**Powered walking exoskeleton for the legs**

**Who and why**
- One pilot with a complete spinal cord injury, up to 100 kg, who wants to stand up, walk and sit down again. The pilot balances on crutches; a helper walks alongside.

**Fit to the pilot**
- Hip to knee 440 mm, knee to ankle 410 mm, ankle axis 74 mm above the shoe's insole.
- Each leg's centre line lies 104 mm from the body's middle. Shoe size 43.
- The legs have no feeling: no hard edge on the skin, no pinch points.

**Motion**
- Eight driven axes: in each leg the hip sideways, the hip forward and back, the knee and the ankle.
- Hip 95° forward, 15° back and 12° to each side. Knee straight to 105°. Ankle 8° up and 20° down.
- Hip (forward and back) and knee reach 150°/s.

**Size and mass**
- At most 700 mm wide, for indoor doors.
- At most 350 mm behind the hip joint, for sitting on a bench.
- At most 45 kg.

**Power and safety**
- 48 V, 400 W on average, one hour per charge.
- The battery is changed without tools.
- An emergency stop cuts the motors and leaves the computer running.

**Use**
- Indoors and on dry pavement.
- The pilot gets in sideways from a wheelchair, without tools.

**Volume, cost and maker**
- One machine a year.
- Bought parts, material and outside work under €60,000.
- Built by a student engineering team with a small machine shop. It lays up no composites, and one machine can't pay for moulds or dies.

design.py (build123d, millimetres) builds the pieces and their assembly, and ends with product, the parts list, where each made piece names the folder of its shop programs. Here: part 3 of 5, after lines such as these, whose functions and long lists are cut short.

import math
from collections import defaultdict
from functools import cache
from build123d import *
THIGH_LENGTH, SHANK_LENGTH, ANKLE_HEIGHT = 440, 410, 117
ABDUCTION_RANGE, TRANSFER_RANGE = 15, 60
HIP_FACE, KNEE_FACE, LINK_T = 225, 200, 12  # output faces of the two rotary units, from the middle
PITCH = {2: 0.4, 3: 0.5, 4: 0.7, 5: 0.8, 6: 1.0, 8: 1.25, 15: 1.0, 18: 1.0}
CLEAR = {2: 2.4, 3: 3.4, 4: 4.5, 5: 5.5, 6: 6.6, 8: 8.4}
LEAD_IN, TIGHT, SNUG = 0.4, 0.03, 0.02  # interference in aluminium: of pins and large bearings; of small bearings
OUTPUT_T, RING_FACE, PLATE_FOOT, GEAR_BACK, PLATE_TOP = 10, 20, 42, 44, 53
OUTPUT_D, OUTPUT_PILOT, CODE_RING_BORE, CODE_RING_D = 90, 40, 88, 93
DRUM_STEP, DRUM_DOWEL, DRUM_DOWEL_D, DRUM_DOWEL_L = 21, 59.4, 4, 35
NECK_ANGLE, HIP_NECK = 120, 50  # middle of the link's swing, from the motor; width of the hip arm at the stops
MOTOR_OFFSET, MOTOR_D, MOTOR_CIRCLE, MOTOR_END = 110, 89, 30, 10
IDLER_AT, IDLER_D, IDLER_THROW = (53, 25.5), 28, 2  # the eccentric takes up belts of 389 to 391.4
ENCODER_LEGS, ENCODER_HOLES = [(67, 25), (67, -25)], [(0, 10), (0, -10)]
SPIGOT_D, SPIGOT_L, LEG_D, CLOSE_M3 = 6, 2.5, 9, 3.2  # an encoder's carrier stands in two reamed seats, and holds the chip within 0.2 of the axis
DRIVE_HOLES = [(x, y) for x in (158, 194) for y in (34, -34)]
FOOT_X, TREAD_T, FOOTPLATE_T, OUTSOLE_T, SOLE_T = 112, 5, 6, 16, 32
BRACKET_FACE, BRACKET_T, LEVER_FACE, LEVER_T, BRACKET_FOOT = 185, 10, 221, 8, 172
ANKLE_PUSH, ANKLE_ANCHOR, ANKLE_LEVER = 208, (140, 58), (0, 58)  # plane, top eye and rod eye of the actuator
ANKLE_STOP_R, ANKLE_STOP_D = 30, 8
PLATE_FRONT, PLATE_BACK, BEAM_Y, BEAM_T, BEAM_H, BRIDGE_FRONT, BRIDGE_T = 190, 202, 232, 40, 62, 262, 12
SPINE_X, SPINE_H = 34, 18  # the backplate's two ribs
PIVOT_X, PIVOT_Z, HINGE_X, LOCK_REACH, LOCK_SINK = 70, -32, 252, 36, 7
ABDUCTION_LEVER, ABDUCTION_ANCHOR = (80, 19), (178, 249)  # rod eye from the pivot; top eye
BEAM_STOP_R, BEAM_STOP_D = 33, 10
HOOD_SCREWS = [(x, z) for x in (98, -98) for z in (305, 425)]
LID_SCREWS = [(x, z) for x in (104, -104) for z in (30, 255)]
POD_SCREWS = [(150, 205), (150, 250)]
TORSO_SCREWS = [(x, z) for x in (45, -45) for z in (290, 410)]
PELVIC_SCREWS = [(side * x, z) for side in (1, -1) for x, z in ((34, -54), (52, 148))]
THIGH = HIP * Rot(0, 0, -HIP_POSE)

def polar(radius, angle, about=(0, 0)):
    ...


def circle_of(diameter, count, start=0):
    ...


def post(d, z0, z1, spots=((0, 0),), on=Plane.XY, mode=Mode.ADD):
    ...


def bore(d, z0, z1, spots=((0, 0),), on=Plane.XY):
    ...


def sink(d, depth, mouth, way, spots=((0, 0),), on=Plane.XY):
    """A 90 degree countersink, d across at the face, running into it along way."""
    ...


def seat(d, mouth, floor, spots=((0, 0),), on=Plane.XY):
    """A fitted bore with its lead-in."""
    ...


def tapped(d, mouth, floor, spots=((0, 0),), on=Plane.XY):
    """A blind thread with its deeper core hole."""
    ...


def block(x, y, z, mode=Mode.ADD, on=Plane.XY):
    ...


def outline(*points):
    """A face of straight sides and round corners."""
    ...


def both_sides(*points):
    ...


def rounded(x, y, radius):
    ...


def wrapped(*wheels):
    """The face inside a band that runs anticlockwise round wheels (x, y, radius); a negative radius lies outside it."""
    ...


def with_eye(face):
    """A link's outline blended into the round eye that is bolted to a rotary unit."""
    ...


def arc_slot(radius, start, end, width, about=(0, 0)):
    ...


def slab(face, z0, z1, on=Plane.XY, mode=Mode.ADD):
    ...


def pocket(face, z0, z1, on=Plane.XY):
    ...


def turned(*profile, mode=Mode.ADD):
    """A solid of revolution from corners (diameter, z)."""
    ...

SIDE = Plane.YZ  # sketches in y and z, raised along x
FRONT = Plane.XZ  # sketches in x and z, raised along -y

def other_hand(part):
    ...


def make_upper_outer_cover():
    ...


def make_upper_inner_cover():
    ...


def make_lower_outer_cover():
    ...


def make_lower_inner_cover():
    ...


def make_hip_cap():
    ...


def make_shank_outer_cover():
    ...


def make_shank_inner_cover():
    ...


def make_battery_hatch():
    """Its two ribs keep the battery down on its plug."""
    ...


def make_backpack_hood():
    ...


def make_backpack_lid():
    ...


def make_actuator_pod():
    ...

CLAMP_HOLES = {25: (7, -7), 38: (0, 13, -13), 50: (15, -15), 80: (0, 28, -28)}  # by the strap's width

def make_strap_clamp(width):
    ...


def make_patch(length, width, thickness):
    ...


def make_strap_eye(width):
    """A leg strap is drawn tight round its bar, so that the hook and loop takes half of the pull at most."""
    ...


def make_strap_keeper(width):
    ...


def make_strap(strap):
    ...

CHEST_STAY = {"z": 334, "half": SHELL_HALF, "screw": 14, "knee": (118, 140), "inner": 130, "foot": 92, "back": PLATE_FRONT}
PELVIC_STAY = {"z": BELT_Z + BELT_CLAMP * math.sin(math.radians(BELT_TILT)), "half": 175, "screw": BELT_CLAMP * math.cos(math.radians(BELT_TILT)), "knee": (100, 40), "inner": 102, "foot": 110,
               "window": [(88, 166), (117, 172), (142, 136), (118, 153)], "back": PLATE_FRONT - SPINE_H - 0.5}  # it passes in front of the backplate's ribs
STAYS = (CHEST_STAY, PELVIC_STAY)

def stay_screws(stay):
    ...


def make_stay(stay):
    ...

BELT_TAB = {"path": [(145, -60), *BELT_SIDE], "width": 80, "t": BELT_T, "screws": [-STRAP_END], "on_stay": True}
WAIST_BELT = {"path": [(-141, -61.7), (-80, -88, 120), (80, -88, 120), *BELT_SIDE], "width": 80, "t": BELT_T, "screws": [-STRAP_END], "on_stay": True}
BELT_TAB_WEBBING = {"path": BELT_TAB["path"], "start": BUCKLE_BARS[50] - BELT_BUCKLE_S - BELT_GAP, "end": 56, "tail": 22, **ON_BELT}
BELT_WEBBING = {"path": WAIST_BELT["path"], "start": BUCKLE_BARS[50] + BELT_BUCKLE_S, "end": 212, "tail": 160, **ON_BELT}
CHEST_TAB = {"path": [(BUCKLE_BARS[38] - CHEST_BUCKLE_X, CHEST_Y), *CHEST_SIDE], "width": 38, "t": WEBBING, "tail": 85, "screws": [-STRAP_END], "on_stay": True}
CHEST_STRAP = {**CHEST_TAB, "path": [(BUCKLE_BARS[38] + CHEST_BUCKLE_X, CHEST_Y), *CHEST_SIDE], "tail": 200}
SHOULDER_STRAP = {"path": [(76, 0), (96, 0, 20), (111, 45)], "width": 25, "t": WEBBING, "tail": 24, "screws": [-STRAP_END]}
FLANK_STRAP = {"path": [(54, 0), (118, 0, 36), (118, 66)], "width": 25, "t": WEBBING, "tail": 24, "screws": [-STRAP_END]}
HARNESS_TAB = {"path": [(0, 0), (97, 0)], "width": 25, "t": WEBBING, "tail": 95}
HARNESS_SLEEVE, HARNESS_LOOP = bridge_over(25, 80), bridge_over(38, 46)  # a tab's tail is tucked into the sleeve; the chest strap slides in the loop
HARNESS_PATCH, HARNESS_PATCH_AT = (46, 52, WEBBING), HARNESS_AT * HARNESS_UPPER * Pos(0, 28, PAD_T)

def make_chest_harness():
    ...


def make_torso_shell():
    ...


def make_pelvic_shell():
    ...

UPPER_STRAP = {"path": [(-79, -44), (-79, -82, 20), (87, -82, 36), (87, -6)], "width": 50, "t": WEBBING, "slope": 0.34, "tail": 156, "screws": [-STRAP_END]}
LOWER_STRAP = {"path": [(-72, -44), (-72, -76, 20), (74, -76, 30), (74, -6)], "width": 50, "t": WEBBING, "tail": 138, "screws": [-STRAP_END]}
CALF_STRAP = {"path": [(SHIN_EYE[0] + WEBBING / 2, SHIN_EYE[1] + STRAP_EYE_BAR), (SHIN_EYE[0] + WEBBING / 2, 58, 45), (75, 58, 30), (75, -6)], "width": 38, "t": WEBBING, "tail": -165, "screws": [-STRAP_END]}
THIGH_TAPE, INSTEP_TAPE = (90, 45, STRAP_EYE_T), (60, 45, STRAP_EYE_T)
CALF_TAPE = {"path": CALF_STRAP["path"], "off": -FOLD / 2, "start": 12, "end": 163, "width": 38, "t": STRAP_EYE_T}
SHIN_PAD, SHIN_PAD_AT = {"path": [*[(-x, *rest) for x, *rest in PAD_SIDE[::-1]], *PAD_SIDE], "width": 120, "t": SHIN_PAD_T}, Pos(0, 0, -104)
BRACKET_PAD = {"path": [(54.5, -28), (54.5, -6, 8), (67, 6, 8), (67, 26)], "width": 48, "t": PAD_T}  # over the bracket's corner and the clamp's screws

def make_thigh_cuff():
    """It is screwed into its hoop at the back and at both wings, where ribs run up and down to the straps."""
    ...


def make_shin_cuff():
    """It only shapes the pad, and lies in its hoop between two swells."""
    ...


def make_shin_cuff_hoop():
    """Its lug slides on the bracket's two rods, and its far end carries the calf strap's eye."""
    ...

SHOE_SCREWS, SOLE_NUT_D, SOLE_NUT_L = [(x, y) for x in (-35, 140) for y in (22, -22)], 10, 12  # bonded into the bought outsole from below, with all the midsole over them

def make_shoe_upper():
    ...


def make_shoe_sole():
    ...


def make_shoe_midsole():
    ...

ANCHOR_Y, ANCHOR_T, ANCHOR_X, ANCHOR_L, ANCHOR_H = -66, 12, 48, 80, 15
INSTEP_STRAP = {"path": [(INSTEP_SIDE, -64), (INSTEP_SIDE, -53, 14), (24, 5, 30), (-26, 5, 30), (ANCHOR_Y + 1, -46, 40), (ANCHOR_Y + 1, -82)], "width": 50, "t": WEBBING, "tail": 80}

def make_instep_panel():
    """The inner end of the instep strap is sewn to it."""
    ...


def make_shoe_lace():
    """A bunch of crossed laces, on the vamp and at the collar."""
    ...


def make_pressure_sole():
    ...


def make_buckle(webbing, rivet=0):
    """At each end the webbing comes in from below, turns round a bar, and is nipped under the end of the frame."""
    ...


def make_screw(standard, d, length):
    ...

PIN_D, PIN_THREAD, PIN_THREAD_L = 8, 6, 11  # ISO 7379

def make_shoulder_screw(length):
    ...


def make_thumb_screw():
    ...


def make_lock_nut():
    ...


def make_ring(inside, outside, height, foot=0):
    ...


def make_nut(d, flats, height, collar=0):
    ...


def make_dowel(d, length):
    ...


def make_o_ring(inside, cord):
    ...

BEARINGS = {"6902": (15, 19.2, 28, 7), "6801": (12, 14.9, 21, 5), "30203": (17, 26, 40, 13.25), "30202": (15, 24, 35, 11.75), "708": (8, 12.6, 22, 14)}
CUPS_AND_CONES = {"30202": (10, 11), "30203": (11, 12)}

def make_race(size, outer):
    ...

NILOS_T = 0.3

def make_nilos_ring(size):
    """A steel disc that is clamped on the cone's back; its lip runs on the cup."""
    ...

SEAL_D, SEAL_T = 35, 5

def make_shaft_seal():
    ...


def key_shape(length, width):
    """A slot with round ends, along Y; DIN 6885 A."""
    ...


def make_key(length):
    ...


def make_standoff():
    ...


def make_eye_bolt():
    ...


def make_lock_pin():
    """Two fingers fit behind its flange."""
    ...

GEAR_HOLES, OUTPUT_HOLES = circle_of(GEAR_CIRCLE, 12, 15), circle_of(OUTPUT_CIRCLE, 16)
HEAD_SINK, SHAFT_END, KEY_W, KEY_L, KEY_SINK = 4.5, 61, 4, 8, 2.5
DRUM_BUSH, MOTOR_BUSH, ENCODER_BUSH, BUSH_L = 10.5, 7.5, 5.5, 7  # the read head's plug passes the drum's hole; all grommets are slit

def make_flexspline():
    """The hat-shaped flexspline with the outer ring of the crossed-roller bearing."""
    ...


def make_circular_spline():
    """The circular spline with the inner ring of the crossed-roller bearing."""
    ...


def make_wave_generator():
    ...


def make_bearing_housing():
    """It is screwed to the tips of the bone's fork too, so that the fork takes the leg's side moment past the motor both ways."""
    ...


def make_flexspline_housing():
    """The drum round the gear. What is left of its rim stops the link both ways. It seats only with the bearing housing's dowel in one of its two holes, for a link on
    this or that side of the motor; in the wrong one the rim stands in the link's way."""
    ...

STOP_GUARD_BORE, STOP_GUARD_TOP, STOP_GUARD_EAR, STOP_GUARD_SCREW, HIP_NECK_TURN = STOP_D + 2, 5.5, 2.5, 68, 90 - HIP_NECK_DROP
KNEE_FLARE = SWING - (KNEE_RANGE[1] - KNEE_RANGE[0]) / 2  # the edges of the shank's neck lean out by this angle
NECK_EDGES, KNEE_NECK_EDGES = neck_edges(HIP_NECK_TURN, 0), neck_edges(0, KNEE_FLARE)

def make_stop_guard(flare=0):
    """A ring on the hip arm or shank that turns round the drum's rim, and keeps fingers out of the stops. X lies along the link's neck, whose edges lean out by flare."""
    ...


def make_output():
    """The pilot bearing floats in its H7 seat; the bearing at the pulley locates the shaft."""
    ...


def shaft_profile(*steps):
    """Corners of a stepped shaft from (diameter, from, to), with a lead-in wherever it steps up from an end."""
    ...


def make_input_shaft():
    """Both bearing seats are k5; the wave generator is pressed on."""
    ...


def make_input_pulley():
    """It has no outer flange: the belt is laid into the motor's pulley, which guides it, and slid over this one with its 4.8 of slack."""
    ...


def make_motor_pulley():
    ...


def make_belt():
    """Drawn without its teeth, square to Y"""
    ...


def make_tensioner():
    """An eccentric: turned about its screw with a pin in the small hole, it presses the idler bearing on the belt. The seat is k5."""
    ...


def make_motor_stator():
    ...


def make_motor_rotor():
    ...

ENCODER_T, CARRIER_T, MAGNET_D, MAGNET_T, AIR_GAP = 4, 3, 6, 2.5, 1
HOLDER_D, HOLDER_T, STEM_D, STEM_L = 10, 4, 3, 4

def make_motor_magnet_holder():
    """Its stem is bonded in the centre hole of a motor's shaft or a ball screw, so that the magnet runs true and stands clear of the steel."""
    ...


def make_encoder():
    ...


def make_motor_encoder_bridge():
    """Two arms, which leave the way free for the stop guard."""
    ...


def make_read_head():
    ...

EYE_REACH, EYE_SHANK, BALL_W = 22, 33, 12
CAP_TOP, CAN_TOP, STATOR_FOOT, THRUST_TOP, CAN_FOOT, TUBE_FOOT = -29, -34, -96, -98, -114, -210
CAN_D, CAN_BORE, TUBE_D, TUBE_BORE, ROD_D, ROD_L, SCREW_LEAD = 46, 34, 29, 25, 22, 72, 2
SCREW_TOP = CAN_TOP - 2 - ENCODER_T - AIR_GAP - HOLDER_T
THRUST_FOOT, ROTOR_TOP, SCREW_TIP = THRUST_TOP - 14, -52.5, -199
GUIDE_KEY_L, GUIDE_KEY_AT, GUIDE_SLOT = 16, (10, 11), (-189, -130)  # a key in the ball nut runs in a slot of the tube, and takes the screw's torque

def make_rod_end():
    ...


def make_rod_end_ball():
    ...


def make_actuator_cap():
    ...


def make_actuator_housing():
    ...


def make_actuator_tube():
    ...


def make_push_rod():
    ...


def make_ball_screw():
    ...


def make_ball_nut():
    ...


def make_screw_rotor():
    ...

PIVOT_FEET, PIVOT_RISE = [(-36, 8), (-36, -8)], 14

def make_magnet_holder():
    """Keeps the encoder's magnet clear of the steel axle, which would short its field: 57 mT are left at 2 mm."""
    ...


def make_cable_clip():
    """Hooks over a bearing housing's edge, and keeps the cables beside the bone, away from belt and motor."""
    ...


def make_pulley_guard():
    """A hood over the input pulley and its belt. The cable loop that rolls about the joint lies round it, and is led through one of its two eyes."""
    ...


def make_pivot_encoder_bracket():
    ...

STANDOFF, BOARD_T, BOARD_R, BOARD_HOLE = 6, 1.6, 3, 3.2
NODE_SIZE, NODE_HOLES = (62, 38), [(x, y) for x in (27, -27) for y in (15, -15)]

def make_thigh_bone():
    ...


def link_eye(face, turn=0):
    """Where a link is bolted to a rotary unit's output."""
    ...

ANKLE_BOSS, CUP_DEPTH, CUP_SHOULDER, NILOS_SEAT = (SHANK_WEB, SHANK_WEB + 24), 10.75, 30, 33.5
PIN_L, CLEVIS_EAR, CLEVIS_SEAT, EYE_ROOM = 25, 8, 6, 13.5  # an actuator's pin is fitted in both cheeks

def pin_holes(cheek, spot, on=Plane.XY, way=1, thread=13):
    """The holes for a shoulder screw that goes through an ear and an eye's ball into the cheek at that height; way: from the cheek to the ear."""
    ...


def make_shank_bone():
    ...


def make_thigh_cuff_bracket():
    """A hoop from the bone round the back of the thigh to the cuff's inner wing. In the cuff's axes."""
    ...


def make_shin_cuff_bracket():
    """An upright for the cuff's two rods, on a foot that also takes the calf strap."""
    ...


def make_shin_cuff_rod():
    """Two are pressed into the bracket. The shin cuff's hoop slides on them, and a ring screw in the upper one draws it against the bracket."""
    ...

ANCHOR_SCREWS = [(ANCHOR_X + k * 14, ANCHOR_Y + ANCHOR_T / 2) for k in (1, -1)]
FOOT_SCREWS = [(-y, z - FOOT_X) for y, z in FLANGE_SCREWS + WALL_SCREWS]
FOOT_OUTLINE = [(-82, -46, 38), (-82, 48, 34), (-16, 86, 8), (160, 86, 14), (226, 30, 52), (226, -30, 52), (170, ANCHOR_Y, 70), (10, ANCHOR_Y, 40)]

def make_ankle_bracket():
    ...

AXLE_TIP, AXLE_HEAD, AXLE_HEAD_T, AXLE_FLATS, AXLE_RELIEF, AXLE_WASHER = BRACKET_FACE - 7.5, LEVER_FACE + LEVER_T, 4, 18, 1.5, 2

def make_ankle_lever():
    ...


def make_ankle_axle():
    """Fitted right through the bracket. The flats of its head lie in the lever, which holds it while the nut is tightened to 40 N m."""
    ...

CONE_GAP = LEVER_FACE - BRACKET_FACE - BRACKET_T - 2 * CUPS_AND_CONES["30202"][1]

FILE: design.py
@cache
def make_cone_spacer():
    """It takes the axle nut's force from cone to cone. It is left 0.7 long, and faced to the measured gap less 0.02, which is the bearings' preload.
    Its collar keeps it centred in the bone until the axle comes."""
    half, collar = CONE_GAP / 2, CUP_SHOULDER - 0.4
    with BuildPart() as piece:
        turned((15.1, -half), (21, -half), (21, -0.9), (collar, -0.9), (collar, 0.9), (21, 0.9), (21, half), (15.1, half))
    return piece.part


@cache
def make_footplate():
    with BuildPart() as piece:
        slab(outline(*FOOT_OUTLINE), 0, FOOTPLATE_T)
        for x, y in (((-68, -46), (-24, 24)), ((-24, 48), (-36, 36)), ((58, 128), (-42, 42)), ((152, 208), (-30, 30))):
            pocket(rounded(x, y, 10), 0, FOOTPLATE_T)
        for d, spots in ((6, FOOT_SCREWS), (5, SHOE_SCREWS), (4, ANCHOR_SCREWS)):
            bore(CLEAR[d], 0, FOOTPLATE_T, spots)
            sink(2.24 * d, (2.24 * d - CLEAR[d]) / 2, 0, 1, spots)
    return piece.part


@cache
def make_tread():
    """Every screw of the footplate comes out through it."""
    with BuildPart() as piece:
        slab(outline(*FOOT_OUTLINE), 0, TREAD_T)
        for d, spots in ((6, FOOT_SCREWS), (5, SHOE_SCREWS), (4, ANCHOR_SCREWS)):
            for x, y in spots:
                run = math.copysign(20, y) if not -50 < y < 70 else 0
                pocket(Pos(x, y + run / 2) * (key_shape(2.5 * d + abs(run), 2.5 * d) if run else Face(Wire.make_circle(1.25 * d))), 0, TREAD_T)
    return piece.part


@cache
def make_strap_anchor():
    with BuildPart() as piece:
        slab(rounded((-ANCHOR_L / 2, ANCHOR_L / 2), (-ANCHOR_T / 2, ANCHOR_T / 2), 3), 0, ANCHOR_H)
        tapped(4, 0, 9, [(x - ANCHOR_X, 0) for x, _ in ANCHOR_SCREWS])
        bore(4, -ANCHOR_T, ANCHOR_T, [(x, ANCHOR_H / 2) for x in CLAMP_HOLES[ANCHOR_L]], FRONT)
    return piece.part



PIVOTS, STOP_PINS = [(k * PIVOT_X, PIVOT_Z) for k in (1, -1)], [(k * (PIVOT_X + BEAM_STOP_R), PIVOT_Z) for k in (1, -1)]
BLOCK_SCREWS, BLOCK_BORE = [(x, PIVOT_Z + z) for x in (14, -14) for z in (15, -15)], 27
ON_PLATE = lambda x, z: Pos(x, PLATE_BACK, z) * Rot(-90, 0, 0)  # X across, Y down, Z to the rear
DRIVE_SIZE, DRIVE_AT = (64, 80), 182
DRIVE_FEET = [(x - DRIVE_AT, y) for x, y in DRIVE_HOLES]
PACK_DRIVE, COMPUTER_AT, SUPPLY_AT, IMU_AT, BATTERY_AT = ON_PLATE(72, 84), ON_PLATE(0, 78), ON_PLATE(0, 196), ON_PLATE(0, 268), ON_PLATE(0, 371.5)
COMPUTER_HOLES, IMU_HOLES = [(x, y) for x in (24.5, -24.5) for y in (38, -38)], [(16, 0), (-16, 0)]
RESISTOR_AT, RESISTOR_HOLES = ON_PLATE(0, 18), [(20, 10.7), (-20, -10.7)]
THERMOSTAT_AT = RESISTOR_AT * Pos(0, 0, 15)
SUPPLY_SIZE, SUPPLY_HOLES = (200, 96), [(x, y) for x in (85, 0, -85) for y in (43, -43)]
SUPPLY_INLET, SUPPLY_STOP, SUPPLY_SWITCH, SUPPLY_COMPUTER, SUPPLY_BRAKE, SUPPLY_THERMOSTAT = (-36, -39), (68, -41), (50, -41), (81, 16), (-94, 16), (-94, -9)
SUPPLY_FEEDS = [(x, 40) for x in (-66, -30, 30, 66)]
BATTERY_SIZE, BATTERY_SOCKET, TRAY_HOLES = (154, 146, 46), (-50, 22), [(x, y) for x in (86, -86) for y in (19.5, -32)]  # 26 cells of size 21700
TRAY_WALL, DOCK_T, DOCK_SCREWS = 2.5, 8, [(17, 0), (-17, 0)]
DOCK_AT = Pos(BATTERY_SOCKET[0], BATTERY_SIZE[1] / 2 + DOCK_T, BATTERY_SOCKET[1]) * Rot(-90, 0, 0)  # under the tray, Z down
on_plate = lambda place, spots: [((p := (place * Pos(*spot)).position).X, p.Z) for spot in spots]
twinned = lambda spots: spots + [(-x, z) for x, z in spots]
BACKPLATE_WINDOWS = [[(41, 2), (101, 2), (97, 43), (41, 43)], [(41, 57), (104, 57), (104, 111), (41, 111)], [(41, 125), (101, 125), (101, 145), (41, 136)], [(41, 160), (72, 160), (100, 186), (100, 232), (41, 232)],
                     [(43, 246), (94, 246), (88, 320), (62, 288), (43, 266)], [(112, 182), (142, 198), (142, 262), (114, 262)]]
BACKPLATE_MIDDLE = [[(16, 36), (27, 56), (27, 100), (17, 110), (17, 122), (27, 130), (27, 147)], [(27, 159), (27, 233)], [(27, 245), (27, 261)], [(26, 275), (37, 299), (72, 330), (72, 400), (20, 404)]]
BACKPLATE_THIN, THIN_T, PIVOT_FLOOR = [[(30, 346), (124, 346), (124, 450), (57, 450), (57, 398), (30, 398)], [(41, 36), (96, 36), (96, 64), (41, 64)], [(41, 104), (98, 104), (98, 132), (41, 132)]], 8, 188.5
SPINE = [(-42, 10), (50, 10), (272, 5)]  # height and width of each rib


@cache
def make_backplate():
    """Two ribs on its front take the torque of both hips up to the chest. The front bearings of the hip beams sit in blind seats."""
    faces = (-PLATE_BACK, -PLATE_FRONT)
    with BuildPart() as piece:
        slab(both_sides((84, -66, 30), (117, -46, 14), (117, 165, 30), (166, 192, 30), (192, 226, 20), (192, 277, 10), (108, 275, 12), (108, 318, 30), (94, 366, 60), (110, 438, 12), (30, 418, 40)), *faces, FRONT)
        for side in (1, -1):
            for window in BACKPLATE_WINDOWS:
                pocket(outline(*[(side * x, z, 5.5) for x, z in window]), *faces, FRONT)
            for field in BACKPLATE_THIN:
                pocket(outline(*[(side * x, z, 5.5) for x, z in field]), THIN_T - PLATE_BACK, -PLATE_FRONT, FRONT)
            slab(outline(*[(side * SPINE_X + edge * width / 2, z, 2 * (z != SPINE[1][0])) for edge in (1, -1) for z, width in SPINE[::edge]]), -PLATE_FRONT, -PLATE_FRONT + SPINE_H, FRONT)
        for window in BACKPLATE_MIDDLE:
            pocket(both_sides(*[(x, z, 5.5) for x, z in window]), *faces, FRONT)
        post(40, -PLATE_FRONT, -PIVOT_FLOOR, PIVOTS, FRONT)
        seat(40 - TIGHT, -PLATE_BACK, -PLATE_BACK + 10, PIVOTS, FRONT)
        bore(34, -PLATE_BACK, -PIVOT_FLOOR - 2, PIVOTS, FRONT)
        seat(BEAM_STOP_D - TIGHT, *faces, STOP_PINS, FRONT)
        bore(8, *faces, BLOCK_SCREWS, FRONT)
        seat(CLEVIS_SPIGOT, *faces, twinned([ABDUCTION_ANCHOR]), FRONT)
        bore(CLEAR[6], *faces, twinned(on_plate(ON_PLATE(*ABDUCTION_ANCHOR), CLEVIS_SCREWS)), FRONT)
        bore(CLEAR[4], *faces, [spot for stay in STAYS for spot in stay_screws(stay)], FRONT)
        bore(5, *faces, TORSO_SCREWS + PELVIC_SCREWS, FRONT)
        bore(4, *faces, HOOD_SCREWS + LID_SCREWS + twinned(POD_SCREWS) + on_plate(BATTERY_AT, TRAY_HOLES), FRONT)
        bore(3, *faces, twinned(on_plate(PACK_DRIVE, DRIVE_FEET)) + on_plate(COMPUTER_AT, COMPUTER_HOLES) + on_plate(SUPPLY_AT, SUPPLY_HOLES) + on_plate(IMU_AT, IMU_HOLES)
             + on_plate(RESISTOR_AT, RESISTOR_HOLES), FRONT)
    return piece.part


@cache
def make_pivot_block():
    with BuildPart() as piece:
        slab(rounded((-22, 22), (PIVOT_Z - 23, PIVOT_Z + 23), 8), -BRIDGE_FRONT, -PLATE_BACK, FRONT)
        bore(CLEAR[8], -BRIDGE_FRONT, -PLATE_BACK, BLOCK_SCREWS, FRONT)
        bore(BLOCK_BORE, -BRIDGE_FRONT, -PLATE_BACK, [(0, PIVOT_Z)], FRONT)
    return piece.part


@cache
def make_pivot_bridge():
    back, (x, z), (far, _) = -BRIDGE_FRONT - BRIDGE_T, PIVOTS[0], STOP_PINS[0]
    faces, feet = (back, -BRIDGE_FRONT), twinned([(x + u, z + v) for u, v in PIVOT_FEET])
    with BuildPart() as piece:
        slab(wrapped((-far, z, 12), (-x, z, 28), (x, z, 28), (far, z, 12), (x, z, 28), (-x, z, 28)), *faces, FRONT)
        post(SEAL_D + 6, back, back - SEAL_T, PIVOTS, FRONT)
        seat(40 - TIGHT, -BRIDGE_FRONT, -BRIDGE_FRONT - 10, PIVOTS, FRONT)
        bore(33, *faces, PIVOTS, FRONT)
        seat(SEAL_D, back - SEAL_T, back, PIVOTS, FRONT)
        seat(BEAM_STOP_D, *faces[::-1], STOP_PINS, FRONT)
        bore(CLEAR[8], *faces, BLOCK_SCREWS, FRONT)
        bore(BLOCK_BORE - 3, *faces, [(0, PIVOT_Z)], FRONT)
        bore(3, *faces, feet, FRONT)
        seat(SPIGOT_D, back, back + SPIGOT_L + 1, feet, FRONT)
    return piece.part


TONGUE, KNUCKLE, CLAMP_H = 15, 16, 10
CLAMP_SCREWS, CLAMP_ROOM, BEAM_CLAMP_X = [(15, 0), (-15, 0)], 21, 106
ARM_CLAMP_AT = Location(Plane((BEAM_H / 2 - PIVOT_Z, 182, HINGE_X), x_dir=(0, 0, 1), z_dir=(1, 0, 0)))  # under the hip arm
BEAM_CLAMP_AT = Location(Plane((BEAM_CLAMP_X, BEAM_T / 2, 0), x_dir=(0, 0, 1), z_dir=(0, 1, 0)))  # behind the hip beam
BEAM_CLAMP_SCREWS = [(BEAM_CLAMP_X, z) for z, _ in CLAMP_SCREWS]

@cache
def make_cable_clamp():
    """Holds the leg's four cables on each side of the transfer hinge. The rubber strip that packs them in it isn't drawn"""
    with BuildPart() as piece:
        slab(rounded((-19, 19), (-4, 4), 3), 0, CLAMP_H)
        pocket(rounded((-CLAMP_ROOM / 2 - 0.5, CLAMP_ROOM / 2 + 0.5), (-3, 7.5), 2), -5, 5, FRONT)
        bore(CLEAR[3], 0, CLAMP_H, CLAMP_SCREWS)
    return piece.part


@cache
def make_hip_beam():
    hinge, half, (x, z) = HINGE_X - PIVOT_X, BEAM_T / 2, ABDUCTION_LEVER
    shoulder = polar(half / math.sin(math.radians(TRANSFER_RANGE)), TRANSFER_RANGE, (hinge, 0))
    with BuildPart() as piece:
        slab(outline((-20, -15, 17), (40, -BEAM_H / 2, 60), (hinge - 25, -TONGUE - 3), (hinge - 25, TONGUE + 3), (x + 24, BEAM_H / 2, 40), (44, BEAM_H / 2, 60), (-20, 15, 17)), -half, half, FRONT)
        slab(outline((hinge - 26, -half), (hinge - 14, -half, 6), (hinge - 14, -LOCK_REACH - 12, 10), (hinge + KNUCKLE, -LOCK_REACH - 12, 10), (hinge + KNUCKLE, -14), (hinge + KNUCKLE - 0.5, 0), (hinge, 0), shoulder, (hinge - 26, half)), -TONGUE, TONGUE)
        post(2 * KNUCKLE - 1, -TONGUE, TONGUE, [(hinge, 0)])
        bore(9, -TONGUE, TONGUE, [polar(4.5, TRANSFER_RANGE - 90, polar(KNUCKLE - 1, TRANSFER_RANGE, (hinge, 0)))])  # relief beside the stop
        pocket(outline((x + 31, -17, 7), (hinge - 33, -13, 7), (hinge - 33, 13, 7), (x + 31, 22, 7)), -half, half, FRONT)
        pocket(outline((46, -24, 7), (x + 21, -18, 7), (x + 21, -2, 7), (46, -2, 7)), -half, half, FRONT)
        pocket(rounded((x - 22, x + 22), (-BALL_W / 2, BALL_W / 2), 5), z - 15, BEAM_H / 2)
        pocket(arc_slot(BEAM_STOP_R, -ABDUCTION_RANGE, ABDUCTION_RANGE, BEAM_STOP_D + 0.2), -half, half, FRONT)
        seat(20, half, -half, on=FRONT)
        bore(14, -half, -BALL_W / 2 - CLEVIS_EAR, [ABDUCTION_LEVER], FRONT)
        pin_holes(BALL_W / 2, ABDUCTION_LEVER, FRONT, -1)
        tapped(3, -half, 9 - half, BEAM_CLAMP_SCREWS, FRONT)
        seat(14, TONGUE, -TONGUE, [(hinge, 0)])
        seat(10, TONGUE, -TONGUE, [(hinge, -LOCK_REACH)])
    return piece.part


@cache
def make_hip_arm():
    inner, lug, turn = HIP_FACE - LINK_T, 24, HIP_NECK_TURN
    top, bottom = -PIVOT_Z - BEAM_H / 2, -PIVOT_Z + BEAM_H / 2
    edge = lambda side, x: (x, (x * math.sin(math.radians(turn)) - side * HIP_NECK / 2) / math.cos(math.radians(turn)), 60)
    with BuildPart() as piece:
        slab(with_eye(outline(polar(HIP_NECK / 2, turn - 90), edge(1, bottom), (bottom, BEAM_Y + lug), (top, BEAM_Y + lug), edge(-1, top), polar(HIP_NECK / 2, turn + 90))), inner, HINGE_X + lug)
        slab(outline((-50, inner), (112, inner, 60), (160, HINGE_X - lug, 60), (BEAM_Y + lug, HINGE_X - lug, lug), (BEAM_Y + lug, HINGE_X + lug, lug), (176, HINGE_X + lug, 30), (140, 250, 40), (66, HIP_FACE + 14, 8), (66, HIP_FACE), (-50, HIP_FACE)),
             -50, 70, SIDE, Mode.INTERSECT)
        pocket(rounded((-PIVOT_Z - TONGUE - 0.1, -PIVOT_Z + TONGUE + 0.1), (BEAM_Y - LOCK_REACH - 20, BEAM_Y + 40), 7), inner, HINGE_X + KNUCKLE)
        block((-PIVOT_Z - TONGUE - 0.1, -PIVOT_Z + TONGUE + 0.1), (BEAM_Y, BEAM_Y + 40), (HINGE_X, HINGE_X + 40), Mode.SUBTRACT)
        pocket(rounded((80, 102), (221, 234), 6), -50, 70, SIDE)
        pocket(outline((108, 222, 6), (171, 238, 6), (171, 260, 6), (136, 242, 20), (108, 238, 6)), -50, 70, SIDE)
        link_eye(HIP_FACE)
        tapped(3, 0, -8, CLAMP_SCREWS, Plane(ARM_CLAMP_AT))
        for side in NECK_EDGES:
            tapped(3, 0, -5, on=Plane(Pos(0, 0, HIP_FACE) * side))
        seat(12 - TIGHT, top, bottom, [(BEAM_Y, HINGE_X)], SIDE)
        seat(10, top, bottom, [(BEAM_Y - LOCK_REACH, HINGE_X)], SIDE)
        bore(14, bottom - LOCK_SINK, bottom, [(BEAM_Y - LOCK_REACH, HINGE_X)], SIDE)  # the lock pin's balls spring out here
    return piece.part


PIVOT_END = BRIDGE_FRONT + BRIDGE_T + PIVOT_RISE - ENCODER_T - AIR_GAP - BEAM_Y
RACE_GAP = BEAM_Y - PLATE_BACK + 10 - BEARINGS["30203"][3]
AXLE_SHOULDER = RACE_GAP - NILOS_T


@cache
def make_abduction_axle():
    with BuildPart() as piece:
        turned(*shaft_profile((16.99, -RACE_GAP - 12, -AXLE_SHOULDER), (24, -AXLE_SHOULDER, -BEAM_T / 2), (20.03, -BEAM_T / 2, BEAM_T / 2 - 0.5), (16.99, BEAM_T / 2 - 0.5, PIVOT_END)))
        bore(HOLDER_D, PIVOT_END - HOLDER_T, PIVOT_END)
        bore(9, -RACE_GAP - 12, BEAM_T / 2 - 10)
        bore(8.5, BEAM_T / 2 - 10, PIVOT_END)
    return piece.part


@cache
def make_axle_spacer():
    """Faced to suit, so that the tapered bearings have no end play."""
    with BuildPart() as piece:
        turned((17.1, 0), (24, 0), (24, AXLE_SHOULDER - BEAM_T / 2), (17.1, AXLE_SHOULDER - BEAM_T / 2))
    return piece.part


EYE_SPACER = ANKLE_PUSH - BALL_W / 2 - BRACKET_FACE - BRACKET_T


@cache
def make_eye_spacer():
    with BuildPart() as piece:
        turned((CLEAR[8], 0), (16, 0), (16, EYE_SPACER - 3), (11, EYE_SPACER), (CLEAR[8], EYE_SPACER))
    return piece.part


CLEVIS_SCREWS, CLEVIS_SPIGOT, CLEVIS_W = [(0, 15), (0, -18)], 14, 18


@cache
def make_anchor_clevis():
    """Takes the abduction actuator's top eye in double shear; its spigot lies in the backplate. X across, Y down, Z to the rear."""
    cheek = BEAM_Y - BALL_W / 2 - PLATE_BACK
    top = cheek + BALL_W + CLEVIS_EAR
    with BuildPart() as piece:
        slab(rounded((-CLEVIS_W / 2, CLEVIS_W / 2), (-24, 22), 4), 0, 14)
        slab(rounded((-CLEVIS_W / 2, CLEVIS_W / 2), (-24, 10), 4), 14, top)
        block((-CLEVIS_W, CLEVIS_W), (-EYE_ROOM, 22), (cheek, cheek + BALL_W), Mode.SUBTRACT)
        post(CLEVIS_SPIGOT - 0.02, -4, 0)
        pin_holes(cheek, (0, 0))
        tapped(6, 0, 15, CLEVIS_SCREWS)
    return piece.part


# ---------------------------------------------------------------- electrics

def make_board(size, holes):
    with BuildPart() as piece:
        slab(rounded((-size[0] / 2, size[0] / 2), (-size[1] / 2, size[1] / 2), BOARD_R), 0, BOARD_T)
        bore(BOARD_HOLE, 0, BOARD_T, holes)
    return piece.part


@cache
def make_sensor_node():
    return make_board(NODE_SIZE, NODE_HOLES)


@cache
def make_distribution_board():
    return make_board(SUPPLY_SIZE, SUPPLY_HOLES)


@cache
def make_drive():
    """A heat spreader under a board with capacitors, and sockets along two sides; the middle ones take two signal plugs each."""
    x, y = DRIVE_SIZE[0] / 2, DRIVE_SIZE[1] / 2
    with BuildPart() as piece:
        slab(rounded((-x, x), (-y, y), 3), 0, 3)
        block((-x + 1, x - 1), (-y + 10, y - 10), (3, 6))
        post(8, 6, 16, [(u, v) for u in (-6, 6) for v in (-22, -11, 11, 22)])
        for u in (-x + 2, x - 12):
            for v in (-20, 0, 20):
                block((u, u + 10), (v - 7, v + 7), (6, 14))
        bore(CLEAR[3], 0, 3, DRIVE_FEET)
    return piece.part


@cache
def make_computer():
    with BuildPart() as piece:
        slab(rounded((-28.5, 28.5), (-43, 43), 3), 0, 3)
        block((-27, 27), (-33, 33), (3, 9))
        for x in range(-18, 19, 6):
            block((x - 1, x + 1), (-14, 20), (9, 24))
        for x in (-18, 0, 18):
            block((x - 7.5, x + 7.5), (-33, -18), (9, 22))
        bore(CLEAR[3], 0, 3, COMPUTER_HOLES)
    return piece.part


@cache
def make_imu():
    with BuildPart() as piece:
        slab(rounded((-21, 21), (-12, 12), 3), 0, 3)
        slab(rounded((-12, 12), (-12, 12), 2), 3, 13)
        bore(CLEAR[3], 0, 3, IMU_HOLES)
    return piece.part


@cache
def make_brake_resistor():
    with BuildPart() as piece:
        block((-24.5, 24.5), (-7.5, 7.5), (0, 15))
        for x, y in RESISTOR_HOLES:
            block((x - 4.5, x + 4.5), (0, y + math.copysign(3.6, y)), (0, 3))
        post(2, -35, 35, [(0, 8)], SIDE)
        bore(CLEAR[3], 0, 3, RESISTOR_HOLES)
    return piece.part


@cache
def make_thermostat():
    """It is bonded on the brake resistor with heat-conducting silicone."""
    with BuildPart() as piece:
        slab(rounded((-10, 10), (-3.7, 3.7), 1.5), 0, 3.6)
    return piece.part


@cache
def make_battery():
    x, y, z = BATTERY_SIZE
    with BuildPart() as piece:
        slab(rounded((-x / 2, x / 2), (-y / 2, y / 2), 8), 0, z)
        pocket(rounded((-10.6, 10.6), (-5.6, 5.6), 2), -DOCK_T, -DOCK_T - 10.5, Plane(DOCK_AT))  # XT90 socket
        slab(rounded((-45, 45), (-y / 2 - 12, 0), 6), z / 2 - 6, z / 2 + 6)  # handle
        pocket(rounded((-38, 38), (-y / 2 - 8.5, -y / 2), 3), z / 2 - 6, z / 2 + 6)
    return piece.part


@cache
def make_battery_plug():
    with BuildPart() as piece:
        slab(rounded((-22, 22), (-7, 7), 4), 0, 4)
        slab(rounded((-10.4, 10.4), (-5.4, 5.4), 2), -DOCK_T - 10, 12)
        bore(CLEAR[4], 0, 4, DOCK_SCREWS)
    return piece.part


@cache
def make_battery_tray():
    """A sleeve, open at the top. The battery slides down it onto the plug in its floor."""
    x, y, z, wall, dock = BATTERY_SIZE[0] / 2 + 0.4, BATTERY_SIZE[1] / 2, BATTERY_SIZE[2] + 0.4, TRAY_WALL, Plane(DOCK_AT)
    with BuildPart() as piece:
        slab(outline((-x - wall, 20 - y), (x + wall, 20 - y), (x + wall, y + wall, 8 + wall), (-x - wall, y + wall, 8 + wall)), 0, z + wall)
        slab(rounded((-x - 16, x + 16), (-42, 29), 6), 0, 4)
        slab(rounded((-23, 23), (-9, 9), 4), -DOCK_T, 0, dock)
        pocket(rounded((-x, x), (-y, y), 8), 0, z)
        pocket(both_sides((x + 1.5, 20 - y), (x, 24 - y)), 0, z + 1)  # lead-in
        for u in (-1, 1):
            pocket(rounded(sorted((u * 8, u * 64)), (-38, 56), 10), z, z + wall)
        pocket(rounded((-10.7, 10.7), (-5.7, 5.7), 2), -DOCK_T, 0, dock)
        bore(5, -7, 0, DOCK_SCREWS, dock)
        bore(CLEAR[4], 0, 4, TRAY_HOLES)
    return piece.part


@cache
def make_power_switch():
    with BuildPart() as piece:
        turned((0, 3), (12, 3), (12, 1.5), (17, 1.5), (19, 0), (16, 0), (16, -30), (0, -30))
    return piece.part


@cache
def make_stop_button():
    with BuildPart() as piece:
        turned((0, 24), (30, 23, 6), (32, 14), (18, 12), (18, 6), (29, 6), (29, 0), (22, 0), (22, -34), (0, -34))
    return piece.part


# ---------------------------------------------------------------- parts list

def made(maker, material, finish, folder=None, **more):
    return {"make": maker, "folder": folder, "material": material, "finish": finish, **more}


def bought(maker, name, finish=None, material=None, grams=None, **more):
    return {"make": maker, "bought": name, **{k: v for k, v in (("finish", finish), ("material", material), ("grams", grams)) if v}, **more}


def thread(d, start, end, male=False):
    return {"male": male, "d": d, "pitch": PITCH[d], "from": list(start), "to": list(end)}


def threads(d, spots, z0, z1):
    return [thread(d, (*spot, z0), (*spot, z1)) for spot in spots]


ALLOY, STEEL, NYLON = "aluminium 7075-T6", "alloy steel 42CrMo4", "PA12"
BRIGHT, BLACK_ALLOY, SATIN, CARBON, CLOTH, DARK = "aluminium", "#202022 anodised aluminium", "#26272c paint", "#2f3032 plastic", "#1b1b1d fabric", "black plastic"
GEAR = "strain wave gear unit, hat type, size 25, 100:1, with crossed-roller bearing"
MOTOR = "brushless outrunner motor 89 x 34, 48 V, 3.6 N m peak, 3500 rpm, with thermistor and a 3 mm centre hole"
FRAMELESS = "frameless brushless motor 34 x 42, 48 V, 250 W, 0.4 N m, 1 N m peak, with thermistor"
BALL_SCREW, ROD_END, SHOE = "ball screw 12 x 2 with machined end", "rod end M8, spherical, shank cut to 33", "high-top shoe, size 43"
strap_maker = lambda strap: cache(lambda: make_strap(strap))

PIECES = {
    "Backplate": made(make_backplate, ALLOY, BLACK_ALLOY),
    "Pivot block": made(make_pivot_block, ALLOY, BLACK_ALLOY),
    "Pivot bridge": made(make_pivot_bridge, ALLOY, BLACK_ALLOY),
    "Abduction axle": made(make_abduction_axle, STEEL, "blackened steel"),
    "Axle spacer": made(make_axle_spacer, ALLOY, BRIGHT),
    "Anchor clevis": made(make_anchor_clevis, ALLOY, BRIGHT),
    "Magnet holder": made(make_magnet_holder, ALLOY, BRIGHT),
    "Chest stay": made(cache(lambda: make_stay(CHEST_STAY)), ALLOY, BLACK_ALLOY),
    "Pelvic stay": made(cache(lambda: make_stay(PELVIC_STAY)), ALLOY, BLACK_ALLOY),
    "Thigh bone": made(make_thigh_bone, ALLOY, BRIGHT),
    "Bearing housing": made(make_bearing_housing, ALLOY, BRIGHT),
    "Flexspline housing": made(make_flexspline_housing, ALLOY, BRIGHT),
    "Output": made(make_output, ALLOY, BRIGHT),
    "Input shaft": made(make_input_shaft, STEEL, "blackened steel"),
    "Tensioner": made(make_tensioner, ALLOY, BRIGHT),
    "Motor encoder bridge": made(make_motor_encoder_bridge, ALLOY, BRIGHT),
    "Motor magnet holder": made(make_motor_magnet_holder, ALLOY, BRIGHT),
    "Stop guard": made(make_stop_guard, NYLON, DARK),
    "Knee stop guard": made(lambda: make_stop_guard(KNEE_FLARE), NYLON, DARK),
    "Actuator cap": made(make_actuator_cap, ALLOY, BRIGHT),
    "Actuator housing": made(make_actuator_housing, ALLOY, BRIGHT),
    "Actuator tube": made(make_actuator_tube, ALLOY, BRIGHT),
    "Push rod": made(make_push_rod, ALLOY, "#6b6a66 anodised aluminium"),
    "Pivot encoder bracket": made(make_pivot_encoder_bracket, ALLOY, BRIGHT),
    "Ankle lever": made(make_ankle_lever, ALLOY, BRIGHT),
    "Ankle axle": made(make_ankle_axle, STEEL, "blackened steel"),
    "Cone spacer": made(make_cone_spacer, STEEL, "blackened steel"),
    "Eye spacer": made(make_eye_spacer, ALLOY, BRIGHT),
    "Strap anchor": made(make_strap_anchor, ALLOY, BLACK_ALLOY),
    "Tread": made(make_tread, "rubber", "#2a2a2a rubber"),
    "Thigh cuff bracket": made(make_thigh_cuff_bracket, ALLOY, BLACK_ALLOY),
    "Shin cuff bracket": made(make_shin_cuff_bracket, ALLOY, BLACK_ALLOY),
    "Shin cuff hoop": made(make_shin_cuff_hoop, ALLOY, BLACK_ALLOY),
    "Shin pad": made(strap_maker(SHIN_PAD), "foam", CLOTH),
    "Bracket pad": made(strap_maker(BRACKET_PAD), "foam", CLOTH),
    "Shin cuff rod": made(make_shin_cuff_rod, STEEL, "blackened steel"),
    "Cable clamp": made(make_cable_clamp, NYLON, DARK),
    "Cable clip": made(make_cable_clip, NYLON, DARK),
    "Pulley guard": made(make_pulley_guard, NYLON, DARK),
    "Battery hatch": made(make_battery_hatch, NYLON, SATIN),
    "Instep panel": made(make_instep_panel, "fabric", CLOTH),
    "Harness patch": made(lambda: make_patch(*HARNESS_PATCH), "fabric", CLOTH),
    "Hip cap": made(make_hip_cap, NYLON, SATIN),
    "Backpack hood": made(make_backpack_hood, NYLON, SATIN),
    "Backpack lid": made(make_backpack_lid, NYLON, SATIN),
    "Battery tray": made(make_battery_tray, NYLON, DARK),
    "Torso shell": made(make_torso_shell, NYLON, CARBON),
    "Pelvic shell": made(make_pelvic_shell, NYLON, CARBON),
    "Chest harness": made(make_chest_harness, "fabric", CLOTH),
    "Sensor node board": made(make_sensor_node, "FR4", "green"),
    "Distribution board": made(make_distribution_board, "FR4", "green"),
    "Flexspline": bought(make_flexspline, GEAR, "steel", "steel", 520),
    "Circular spline": bought(make_circular_spline, GEAR, "steel", "steel", 440, threads=threads(4, OUTPUT_HOLES, OUTPUT_T, OUTPUT_T + 11)),
    "Wave generator": bought(make_wave_generator, GEAR, "steel", "steel", 150),
    "Motor stator": bought(make_motor_stator, MOTOR, "copper", "steel", 320, threads=threads(4, circle_of(MOTOR_CIRCLE, 4, 45), GEAR_BACK, GEAR_BACK - 8)),
    "Motor rotor": bought(make_motor_rotor, MOTOR, "blackened steel", "steel", 190, threads=threads(4, [(0, 0)], SHAFT_END, SHAFT_END - 9)),
    "Input pulley": bought(make_input_pulley, "timing pulley HTD 5M, 36 teeth, one flange, bore 12 with keyway", BRIGHT, "aluminium", 50),
    "Motor pulley": bought(make_motor_pulley, "timing pulley HTD 5M, 30 teeth, two flanges, D bore 10", BRIGHT, "aluminium", 45),
    "Toothed belt": bought(make_belt, "toothed belt HTD 390-5M-9, 5 mm pitch", "black rubber", "rubber", 14),
    "Idler bearing": bought(lambda: make_ring(12, IDLER_D, 8), "BEARING 6001"),  # drawn as one piece; its outer ring turns with the belt
    "Parallel key": bought(lambda: make_key(KEY_L), "parallel key DIN 6885 A 4 x 4 x 8", "steel", "steel", 1),
    "Guide key": bought(lambda: make_key(GUIDE_KEY_L), "parallel key DIN 6885 A 4 x 4 x 16, brass", "brass", "brass", 2),
    "Pulley washer": bought(lambda: make_ring(4.3, 15, 1.2), "fender washer 4.3 x 15 x 1.2", "steel", "steel", 2),
    "Flexspline seal": bought(lambda: make_o_ring(88, 1.5), "ORING 88x1.5"),
    "Output seal": bought(lambda: make_o_ring(66, 1.5), "ORING 66x1.5"),
    "Encoder ring": bought(lambda: make_ring(CODE_RING_BORE, CODE_RING_D, 6, 2), "magnetic code ring 88 x 93 for an absolute encoder", "blackened steel", "steel", 30),
    "Joint encoder": bought(make_read_head, "absolute magnetic encoder read head, 17 bit, 5 V 0.7 W", "green plastic", "PA6", 4),
    "Motor encoder": bought(make_encoder, "incremental magnetic encoder module, 4096 counts, 5 V 0.2 W", "green plastic", "PA6", 4, threads=threads(3, ENCODER_HOLES, 0, ENCODER_T)),
    "Pivot encoder": bought(make_encoder, "miniature absolute magnetic encoder, 12 bit, 5 V 0.2 W", "green plastic", "PA6", 4, threads=threads(3, ENCODER_HOLES, 0, ENCODER_T)),
    "Encoder magnet": bought(lambda: make_ring(0, MAGNET_D, MAGNET_T), "MAGNET 6x2.5"),
    "Actuator stator": bought(lambda: make_ring(20, CAN_BORE - 0.04, 42, STATOR_FOOT), FRAMELESS, "copper", "steel", 170),
    "Actuator rotor": bought(make_screw_rotor, FRAMELESS, "steel", "steel", 65),
    "Ball screw": bought(make_ball_screw, BALL_SCREW, "steel", "steel", 100, threads=[thread(6, (0, 0, SCREW_TOP), (0, 0, ROTOR_TOP - 1), True)]),
    "Ball nut": bought(make_ball_nut, BALL_SCREW, "steel", "steel", 60, threads=[thread(18, (0, 0, 0), (0, 0, -8), True)]),
    "Motor lead grommet": bought(lambda: make_ring(5, MOTOR_BUSH + 0.04, BUSH_L), "slit push-in cable grommet 5 x 7.5", "black rubber", "rubber"),
    "Encoder lead grommet": bought(lambda: make_ring(2.5, ENCODER_BUSH + 0.04, BUSH_L), "slit push-in cable grommet 2.5 x 5.5", "black rubber", "rubber"),
    "Drum grommet": bought(lambda: make_ring(2.5, DRUM_BUSH + 0.04, BUSH_L - 0.5), "slit push-in cable grommet 2.5 x 10.5", "black rubber", "rubber"),
    "Rod bush": bought(lambda: make_ring(ROD_D, TUBE_BORE, 18), "plain bush 22 x 25 x 18 with wiper", "bronze", "bronze", 16),  # both kinds of bush are sold oversize for an H7 bore, and drawn at its size
    "Rod end": bought(make_rod_end, ROD_END, "steel", "steel", 32, threads=[thread(8, (0, 0, -13), (0, 0, -EYE_SHANK), True)]),
    "Rod end ball": bought(make_rod_end_ball, ROD_END, "steel", "steel", 10),
    "Rod end nut": bought(lambda: make_nut(8, 13, 4), "ISO4035 M8"),
    "Rotor nut": bought(lambda: make_nut(6, 10, 5.2, 1.8), "ISO7040 M6"),
    "Eye nut": bought(lambda: make_nut(6, 10, 5.2, 1.8), "ISO7040 M6"),
    "Axle nut": bought(make_lock_nut, "bearing lock nut KM2, M15 x 1", "steel", "steel", 10, threads=threads(15, [(0, 0)], 0, 5)),
    "Axle washer": bought(lambda: make_ring(15.1, 28, AXLE_WASHER), "hardened support washer 15 x 28 x 2", "steel", "steel", 7),
    **{f"Shoulder screw 8x{length}": bought(lambda length=length: make_shoulder_screw(length), f"shoulder screw ISO 7379 8 x {length}, M6, 12.9", "blackened steel", "steel", grams,
                                            threads=[thread(PIN_THREAD, (0, 0, -length), (0, 0, -length - PIN_THREAD_L), True)]) for length, grams in ((PIN_L, 17), (40, 23))},
    "Thumb screw": bought(make_thumb_screw, "flat knurled thumb screw DIN 653 M4 x 8", "blackened steel", "steel", 6, threads=[thread(4, (0, 0, 0), (0, 0, -8), True)]),
    **{f"Nilos ring {size}": bought(lambda size=size: make_nilos_ring(size), f"Nilos ring {size} AV", "zinc steel", "steel", 2) for size in CUPS_AND_CONES},
    "Axle seal": bought(make_shaft_seal, "radial shaft seal DIN 3760 AS 17 x 35 x 5, NBR", "black rubber", "rubber NBR", 5),
    "Slot sleeve": bought(lambda: make_ring(TUBE_D - 0.08, TUBE_D + 1.2, GUIDE_SLOT[1] - GUIDE_SLOT[0] + 12, GUIDE_SLOT[0] - 6), "heat-shrink sleeve 32, cut to 71", DARK, "HDPE", 4),
    "Bone dowel": bought(lambda: make_dowel(6, 20), "ISO2338 6x20"),
    "Drum dowel": bought(lambda: make_dowel(DRUM_DOWEL_D, DRUM_DOWEL_L), "ISO2338 4x35"),
    "Ankle stop pin": bought(lambda: make_dowel(ANKLE_STOP_D, 28), "hardened dowel pin ISO 8734 8 x 28", "steel", "steel", 11),
    "Abduction stop pin": bought(lambda: make_dowel(BEAM_STOP_D, 80), "hardened dowel pin ISO 8734 10 x 80", "steel", "steel", 49),
    "Hinge pin": bought(lambda: make_dowel(12, 60), "ISO2338 12x60"),
    "Hinge bush": bought(lambda: make_ring(12.05, 14, 2 * TONGUE), "plain bush 12 x 14 x 30", "bronze", "bronze", 10),
    "Lock pin": bought(make_lock_pin, "quick-release ball lock pin 10 x 55", "blackened steel", "steel", 55),  # its balls, which spring out in the arm's counterbore, aren't drawn
    "Shin cuff bolt": bought(make_eye_bolt, "ring screw M6 x 12 with collar", "steel", "steel", 15, threads=[thread(6, (0, 0, 0), (0, 0, -12), True)]),
    "Sole nut": bought(lambda: make_ring(5, SOLE_NUT_D, SOLE_NUT_L), "knurled bond-in threaded bush M5, 10 x 12", "aluminium", "aluminium", 2, threads=threads(5, [(0, 0)], 0, SOLE_NUT_L)),
    "Insert": bought(lambda: make_ring(4, 5, 6, -6), "INSERT M4x6"),
    "Standoff": bought(make_standoff, "hexagon standoff M3 x 6, male and female", "brass", "brass", 1.4, threads=[thread(3, (0, 0, 0), (0, 0, -6), True), thread(3, (0, 0, STANDOFF), (0, 0, 1))]),
    "Shoe sole": bought(make_shoe_sole, SHOE, "black rubber", "rubber", 190),
    "Shoe midsole": bought(make_shoe_midsole, SHOE, "white plastic", "foam", 70),
    "Left shoe upper": bought(make_shoe_upper, SHOE, "#1c1c1e leather", "leather", 210),
    "Right shoe upper": bought(cache(lambda: other_hand(make_shoe_upper())), SHOE, "#1c1c1e leather", "leather", 210),
    "Shoe lace": bought(make_shoe_lace, SHOE, "white fabric", "fabric", 4),
    "Pressure sole": bought(make_pressure_sole, "pressure sensor insole, eight resistive points, with a 10-way lead", DARK, "PET", 25, flexible=True),
    # Each buckle is drawn shut, as one piece
    "Belt buckle": bought(lambda: make_buckle(50, 8), "side-release buckle with two adjusters, 50 mm", "#2c2c2e plastic", "acetal", 30),
    "Chest buckle": bought(lambda: make_buckle(38), "side-release buckle with two adjusters, 38 mm", DARK, "acetal", 15),
    "Harness buckle": bought(lambda: make_buckle(25), "side-release buckle with two adjusters, 25 mm", DARK, "acetal", 6),
    "Strap keeper": bought(lambda: make_strap_keeper(38), "elastic keeper band for 38 mm webbing", "#2c2c2e fabric", "fabric", 1),
    # Loop tape on a strap and hook tape on its tail are drawn shut, as one piece
    "Thigh hook and loop": bought(lambda: make_patch(*THIGH_TAPE), "sew-on hook-and-loop tape, 45 x 90", CLOTH, "fabric", 4),
    "Calf hook and loop": bought(strap_maker(CALF_TAPE), "sew-on hook-and-loop tape, 38 x 155", CLOTH, "fabric", 5),
    "Instep hook and loop": bought(lambda: make_patch(*INSTEP_TAPE), "sew-on hook-and-loop tape, 45 x 60", CLOTH, "fabric", 3),
    "Motor drive": bought(make_drive, "two-axis brushless servo drive, 80 V, 40 A peak, EtherCAT, with a 5 V 1 A converter for sensors", "#15502a plastic", "aluminium", 110),
    "Computer": bought(make_computer, "single-board computer with heat sink, 12 V 15 W", BLACK_ALLOY, "aluminium", 160),
    "Inertial sensor": bought(make_imu, "inertial measurement unit, 5 V 0.5 W", "orange plastic", "ABS", 20),
    "Battery": bought(make_battery, "lithium-ion battery pack 13S2P, 48 V 10 Ah, with 40 A fuse, protection board and thermistor", "#1d3f8a plastic", "ABS", 2000),
    "Battery plug": bought(make_battery_plug, "panel plug XT90-S with anti-spark resistor, 45 A", "yellow plastic", "PA6", 15),
    "Brake resistor": bought(make_brake_resistor, "aluminium-housed wirewound resistor, 4.7 ohm, 50 W", "#b89a4a anodised aluminium", "aluminium", 30),
    "Thermostat": bought(make_thermostat, "bimetal thermostat KSD9700, normally closed, opens at 80 C", "steel", "steel", 2),
    "Power switch": bought(make_power_switch, "latching push-button switch 16 mm, 60 V DC, with its clamp ring", "black plastic", "PA6", 12),
    "Emergency stop button": bought(make_stop_button, "emergency stop button 22 mm, two normally closed contacts, with its clamp ring", "red plastic", "PA6", 45),
}
STRAPS = {"Belt tab": BELT_TAB, "Waist belt": WAIST_BELT, "Chest tab": CHEST_TAB, "Chest strap": CHEST_STRAP, "Harness tab": HARNESS_TAB, "Shoulder strap": SHOULDER_STRAP, "Flank strap": FLANK_STRAP,
          "Belt tab webbing": BELT_TAB_WEBBING, "Belt webbing": BELT_WEBBING, "Harness sleeve": HARNESS_SLEEVE, "Harness loop": HARNESS_LOOP,
          "Lower thigh strap": LOWER_STRAP, "Calf strap": CALF_STRAP, "Instep strap": INSTEP_STRAP}
PIECES |= {name: made(strap_maker(strap), "fabric", CLOTH) for name, strap in STRAPS.items()}
PIECES |= {f"Strap clamp {width}": made(lambda width=width: make_strap_clamp(width), ALLOY, BLACK_ALLOY) for width in CLAMP_HOLES}
PIECES |= {f"Strap eye {width}": made(lambda width=width: make_strap_eye(width), ALLOY, BLACK_ALLOY) for width in (38, 50)}

HANDED = {
    "hip beam": (make_hip_beam, ALLOY, BLACK_ALLOY), "hip arm": (make_hip_arm, ALLOY, BLACK_ALLOY), "shank bone": (make_shank_bone, ALLOY, BRIGHT),
    "ankle bracket": (make_ankle_bracket, ALLOY, BRIGHT), "footplate": (make_footplate, ALLOY, BRIGHT),
    "upper outer cover": (make_upper_outer_cover, NYLON, SATIN), "upper inner cover": (make_upper_inner_cover, NYLON, SATIN),
    "lower outer cover": (make_lower_outer_cover, NYLON, SATIN), "lower inner cover": (make_lower_inner_cover, NYLON, SATIN),
    "shank outer cover": (make_shank_outer_cover, NYLON, SATIN), "shank inner cover": (make_shank_inner_cover, NYLON, SATIN),
    "actuator pod": (make_actuator_pod, NYLON, SATIN), "thigh cuff": (make_thigh_cuff, NYLON, CARBON), "shin cuff": (make_shin_cuff, NYLON, "#29292b plastic"),
    "upper thigh strap": (strap_maker(UPPER_STRAP), "fabric", CLOTH),
}
for name, (maker, material, finish) in HANDED.items():
    PIECES["Left " + name] = made(maker, material, finish)
    PIECES["Right " + name] = made(cache(lambda maker=maker: other_hand(maker())), material, finish)
# Every ball bearing is sealed on both sides and greased for life; the tapered ones are packed with grease, and shut by Nilos rings, the backplate's blind seats and the bridge's shaft seals.
for name, size, title in (("Input bearing", "6902", None), ("Output pilot bearing", "6801", None), ("Abduction bearing", "30203", "tapered roller bearing 30203, 17 x 40"),
                          ("Ankle bearing", "30202", "tapered roller bearing 30202, 15 x 35"), ("Thrust bearing", "708", "angular-contact ball bearing pair 708, 8 x 22 x 14")):
    for ring in ("inner", "outer"):
        PIECES[f"{name} {ring} ring"] = bought(lambda size=size, ring=ring: make_race(size, ring == "outer"), title or "BEARING " + size, "steel")
SCREWS = {"Cap screw": ("ISO4762", "M3x10 M3x16 M3x25 M4x12 M4x20 M4x25 M4x40 M4x45 M4x70 M5x16 M5x25 M5x55 M6x16 M6x25 M8x80"), "Button screw": ("ISO7380", "M3x6 M3x20 M4x10 M4x12 M4x16 M4x20 M5x30"),
          "Countersunk screw": ("ISO10642", "M4x12 M5x16 M6x16")}
for name, (standard, sizes) in SCREWS.items():
    for size in sizes.split():
        PIECES[f"{name} {size}"] = bought(lambda standard=standard, size=size: make_screw(standard, *map(int, size[1:].split("x"))), f"{standard} {size}", "blackened steel" if name == "Cap screw" else "steel")
# Every thread but those of the thumb screws and ring screws is put in with medium thread lock, the ball nuts and axle nuts too.
PIECES["Pulley screw with thread lock"] = bought(lambda: make_screw("ISO7380", 4, 8), "ISO7380 M4x8", "steel")


# ---------------------------------------------------------------- putting it together

PLACES, BODIES = defaultdict(list), defaultdict(list)
JOINS, JOINTS, STOPS, LOOPS, COUPLES, DRIVES, CABLES = [], [], [], [], [], [], []
KNEE_UNIT = THIGH * Pos(THIGH_LENGTH, 0, KNEE_FACE) * Rot(0, 0, 180)
HERE, IN, OUT = Location(), (0, 0, -1), (0, 0, 1)
EVEN_IN_X = ("Anchor clevis", "Cable clip", "Shin cuff bracket")  # turned half round for the right side
tidy = lambda v: [round(c, 4) + 0 for c in v]
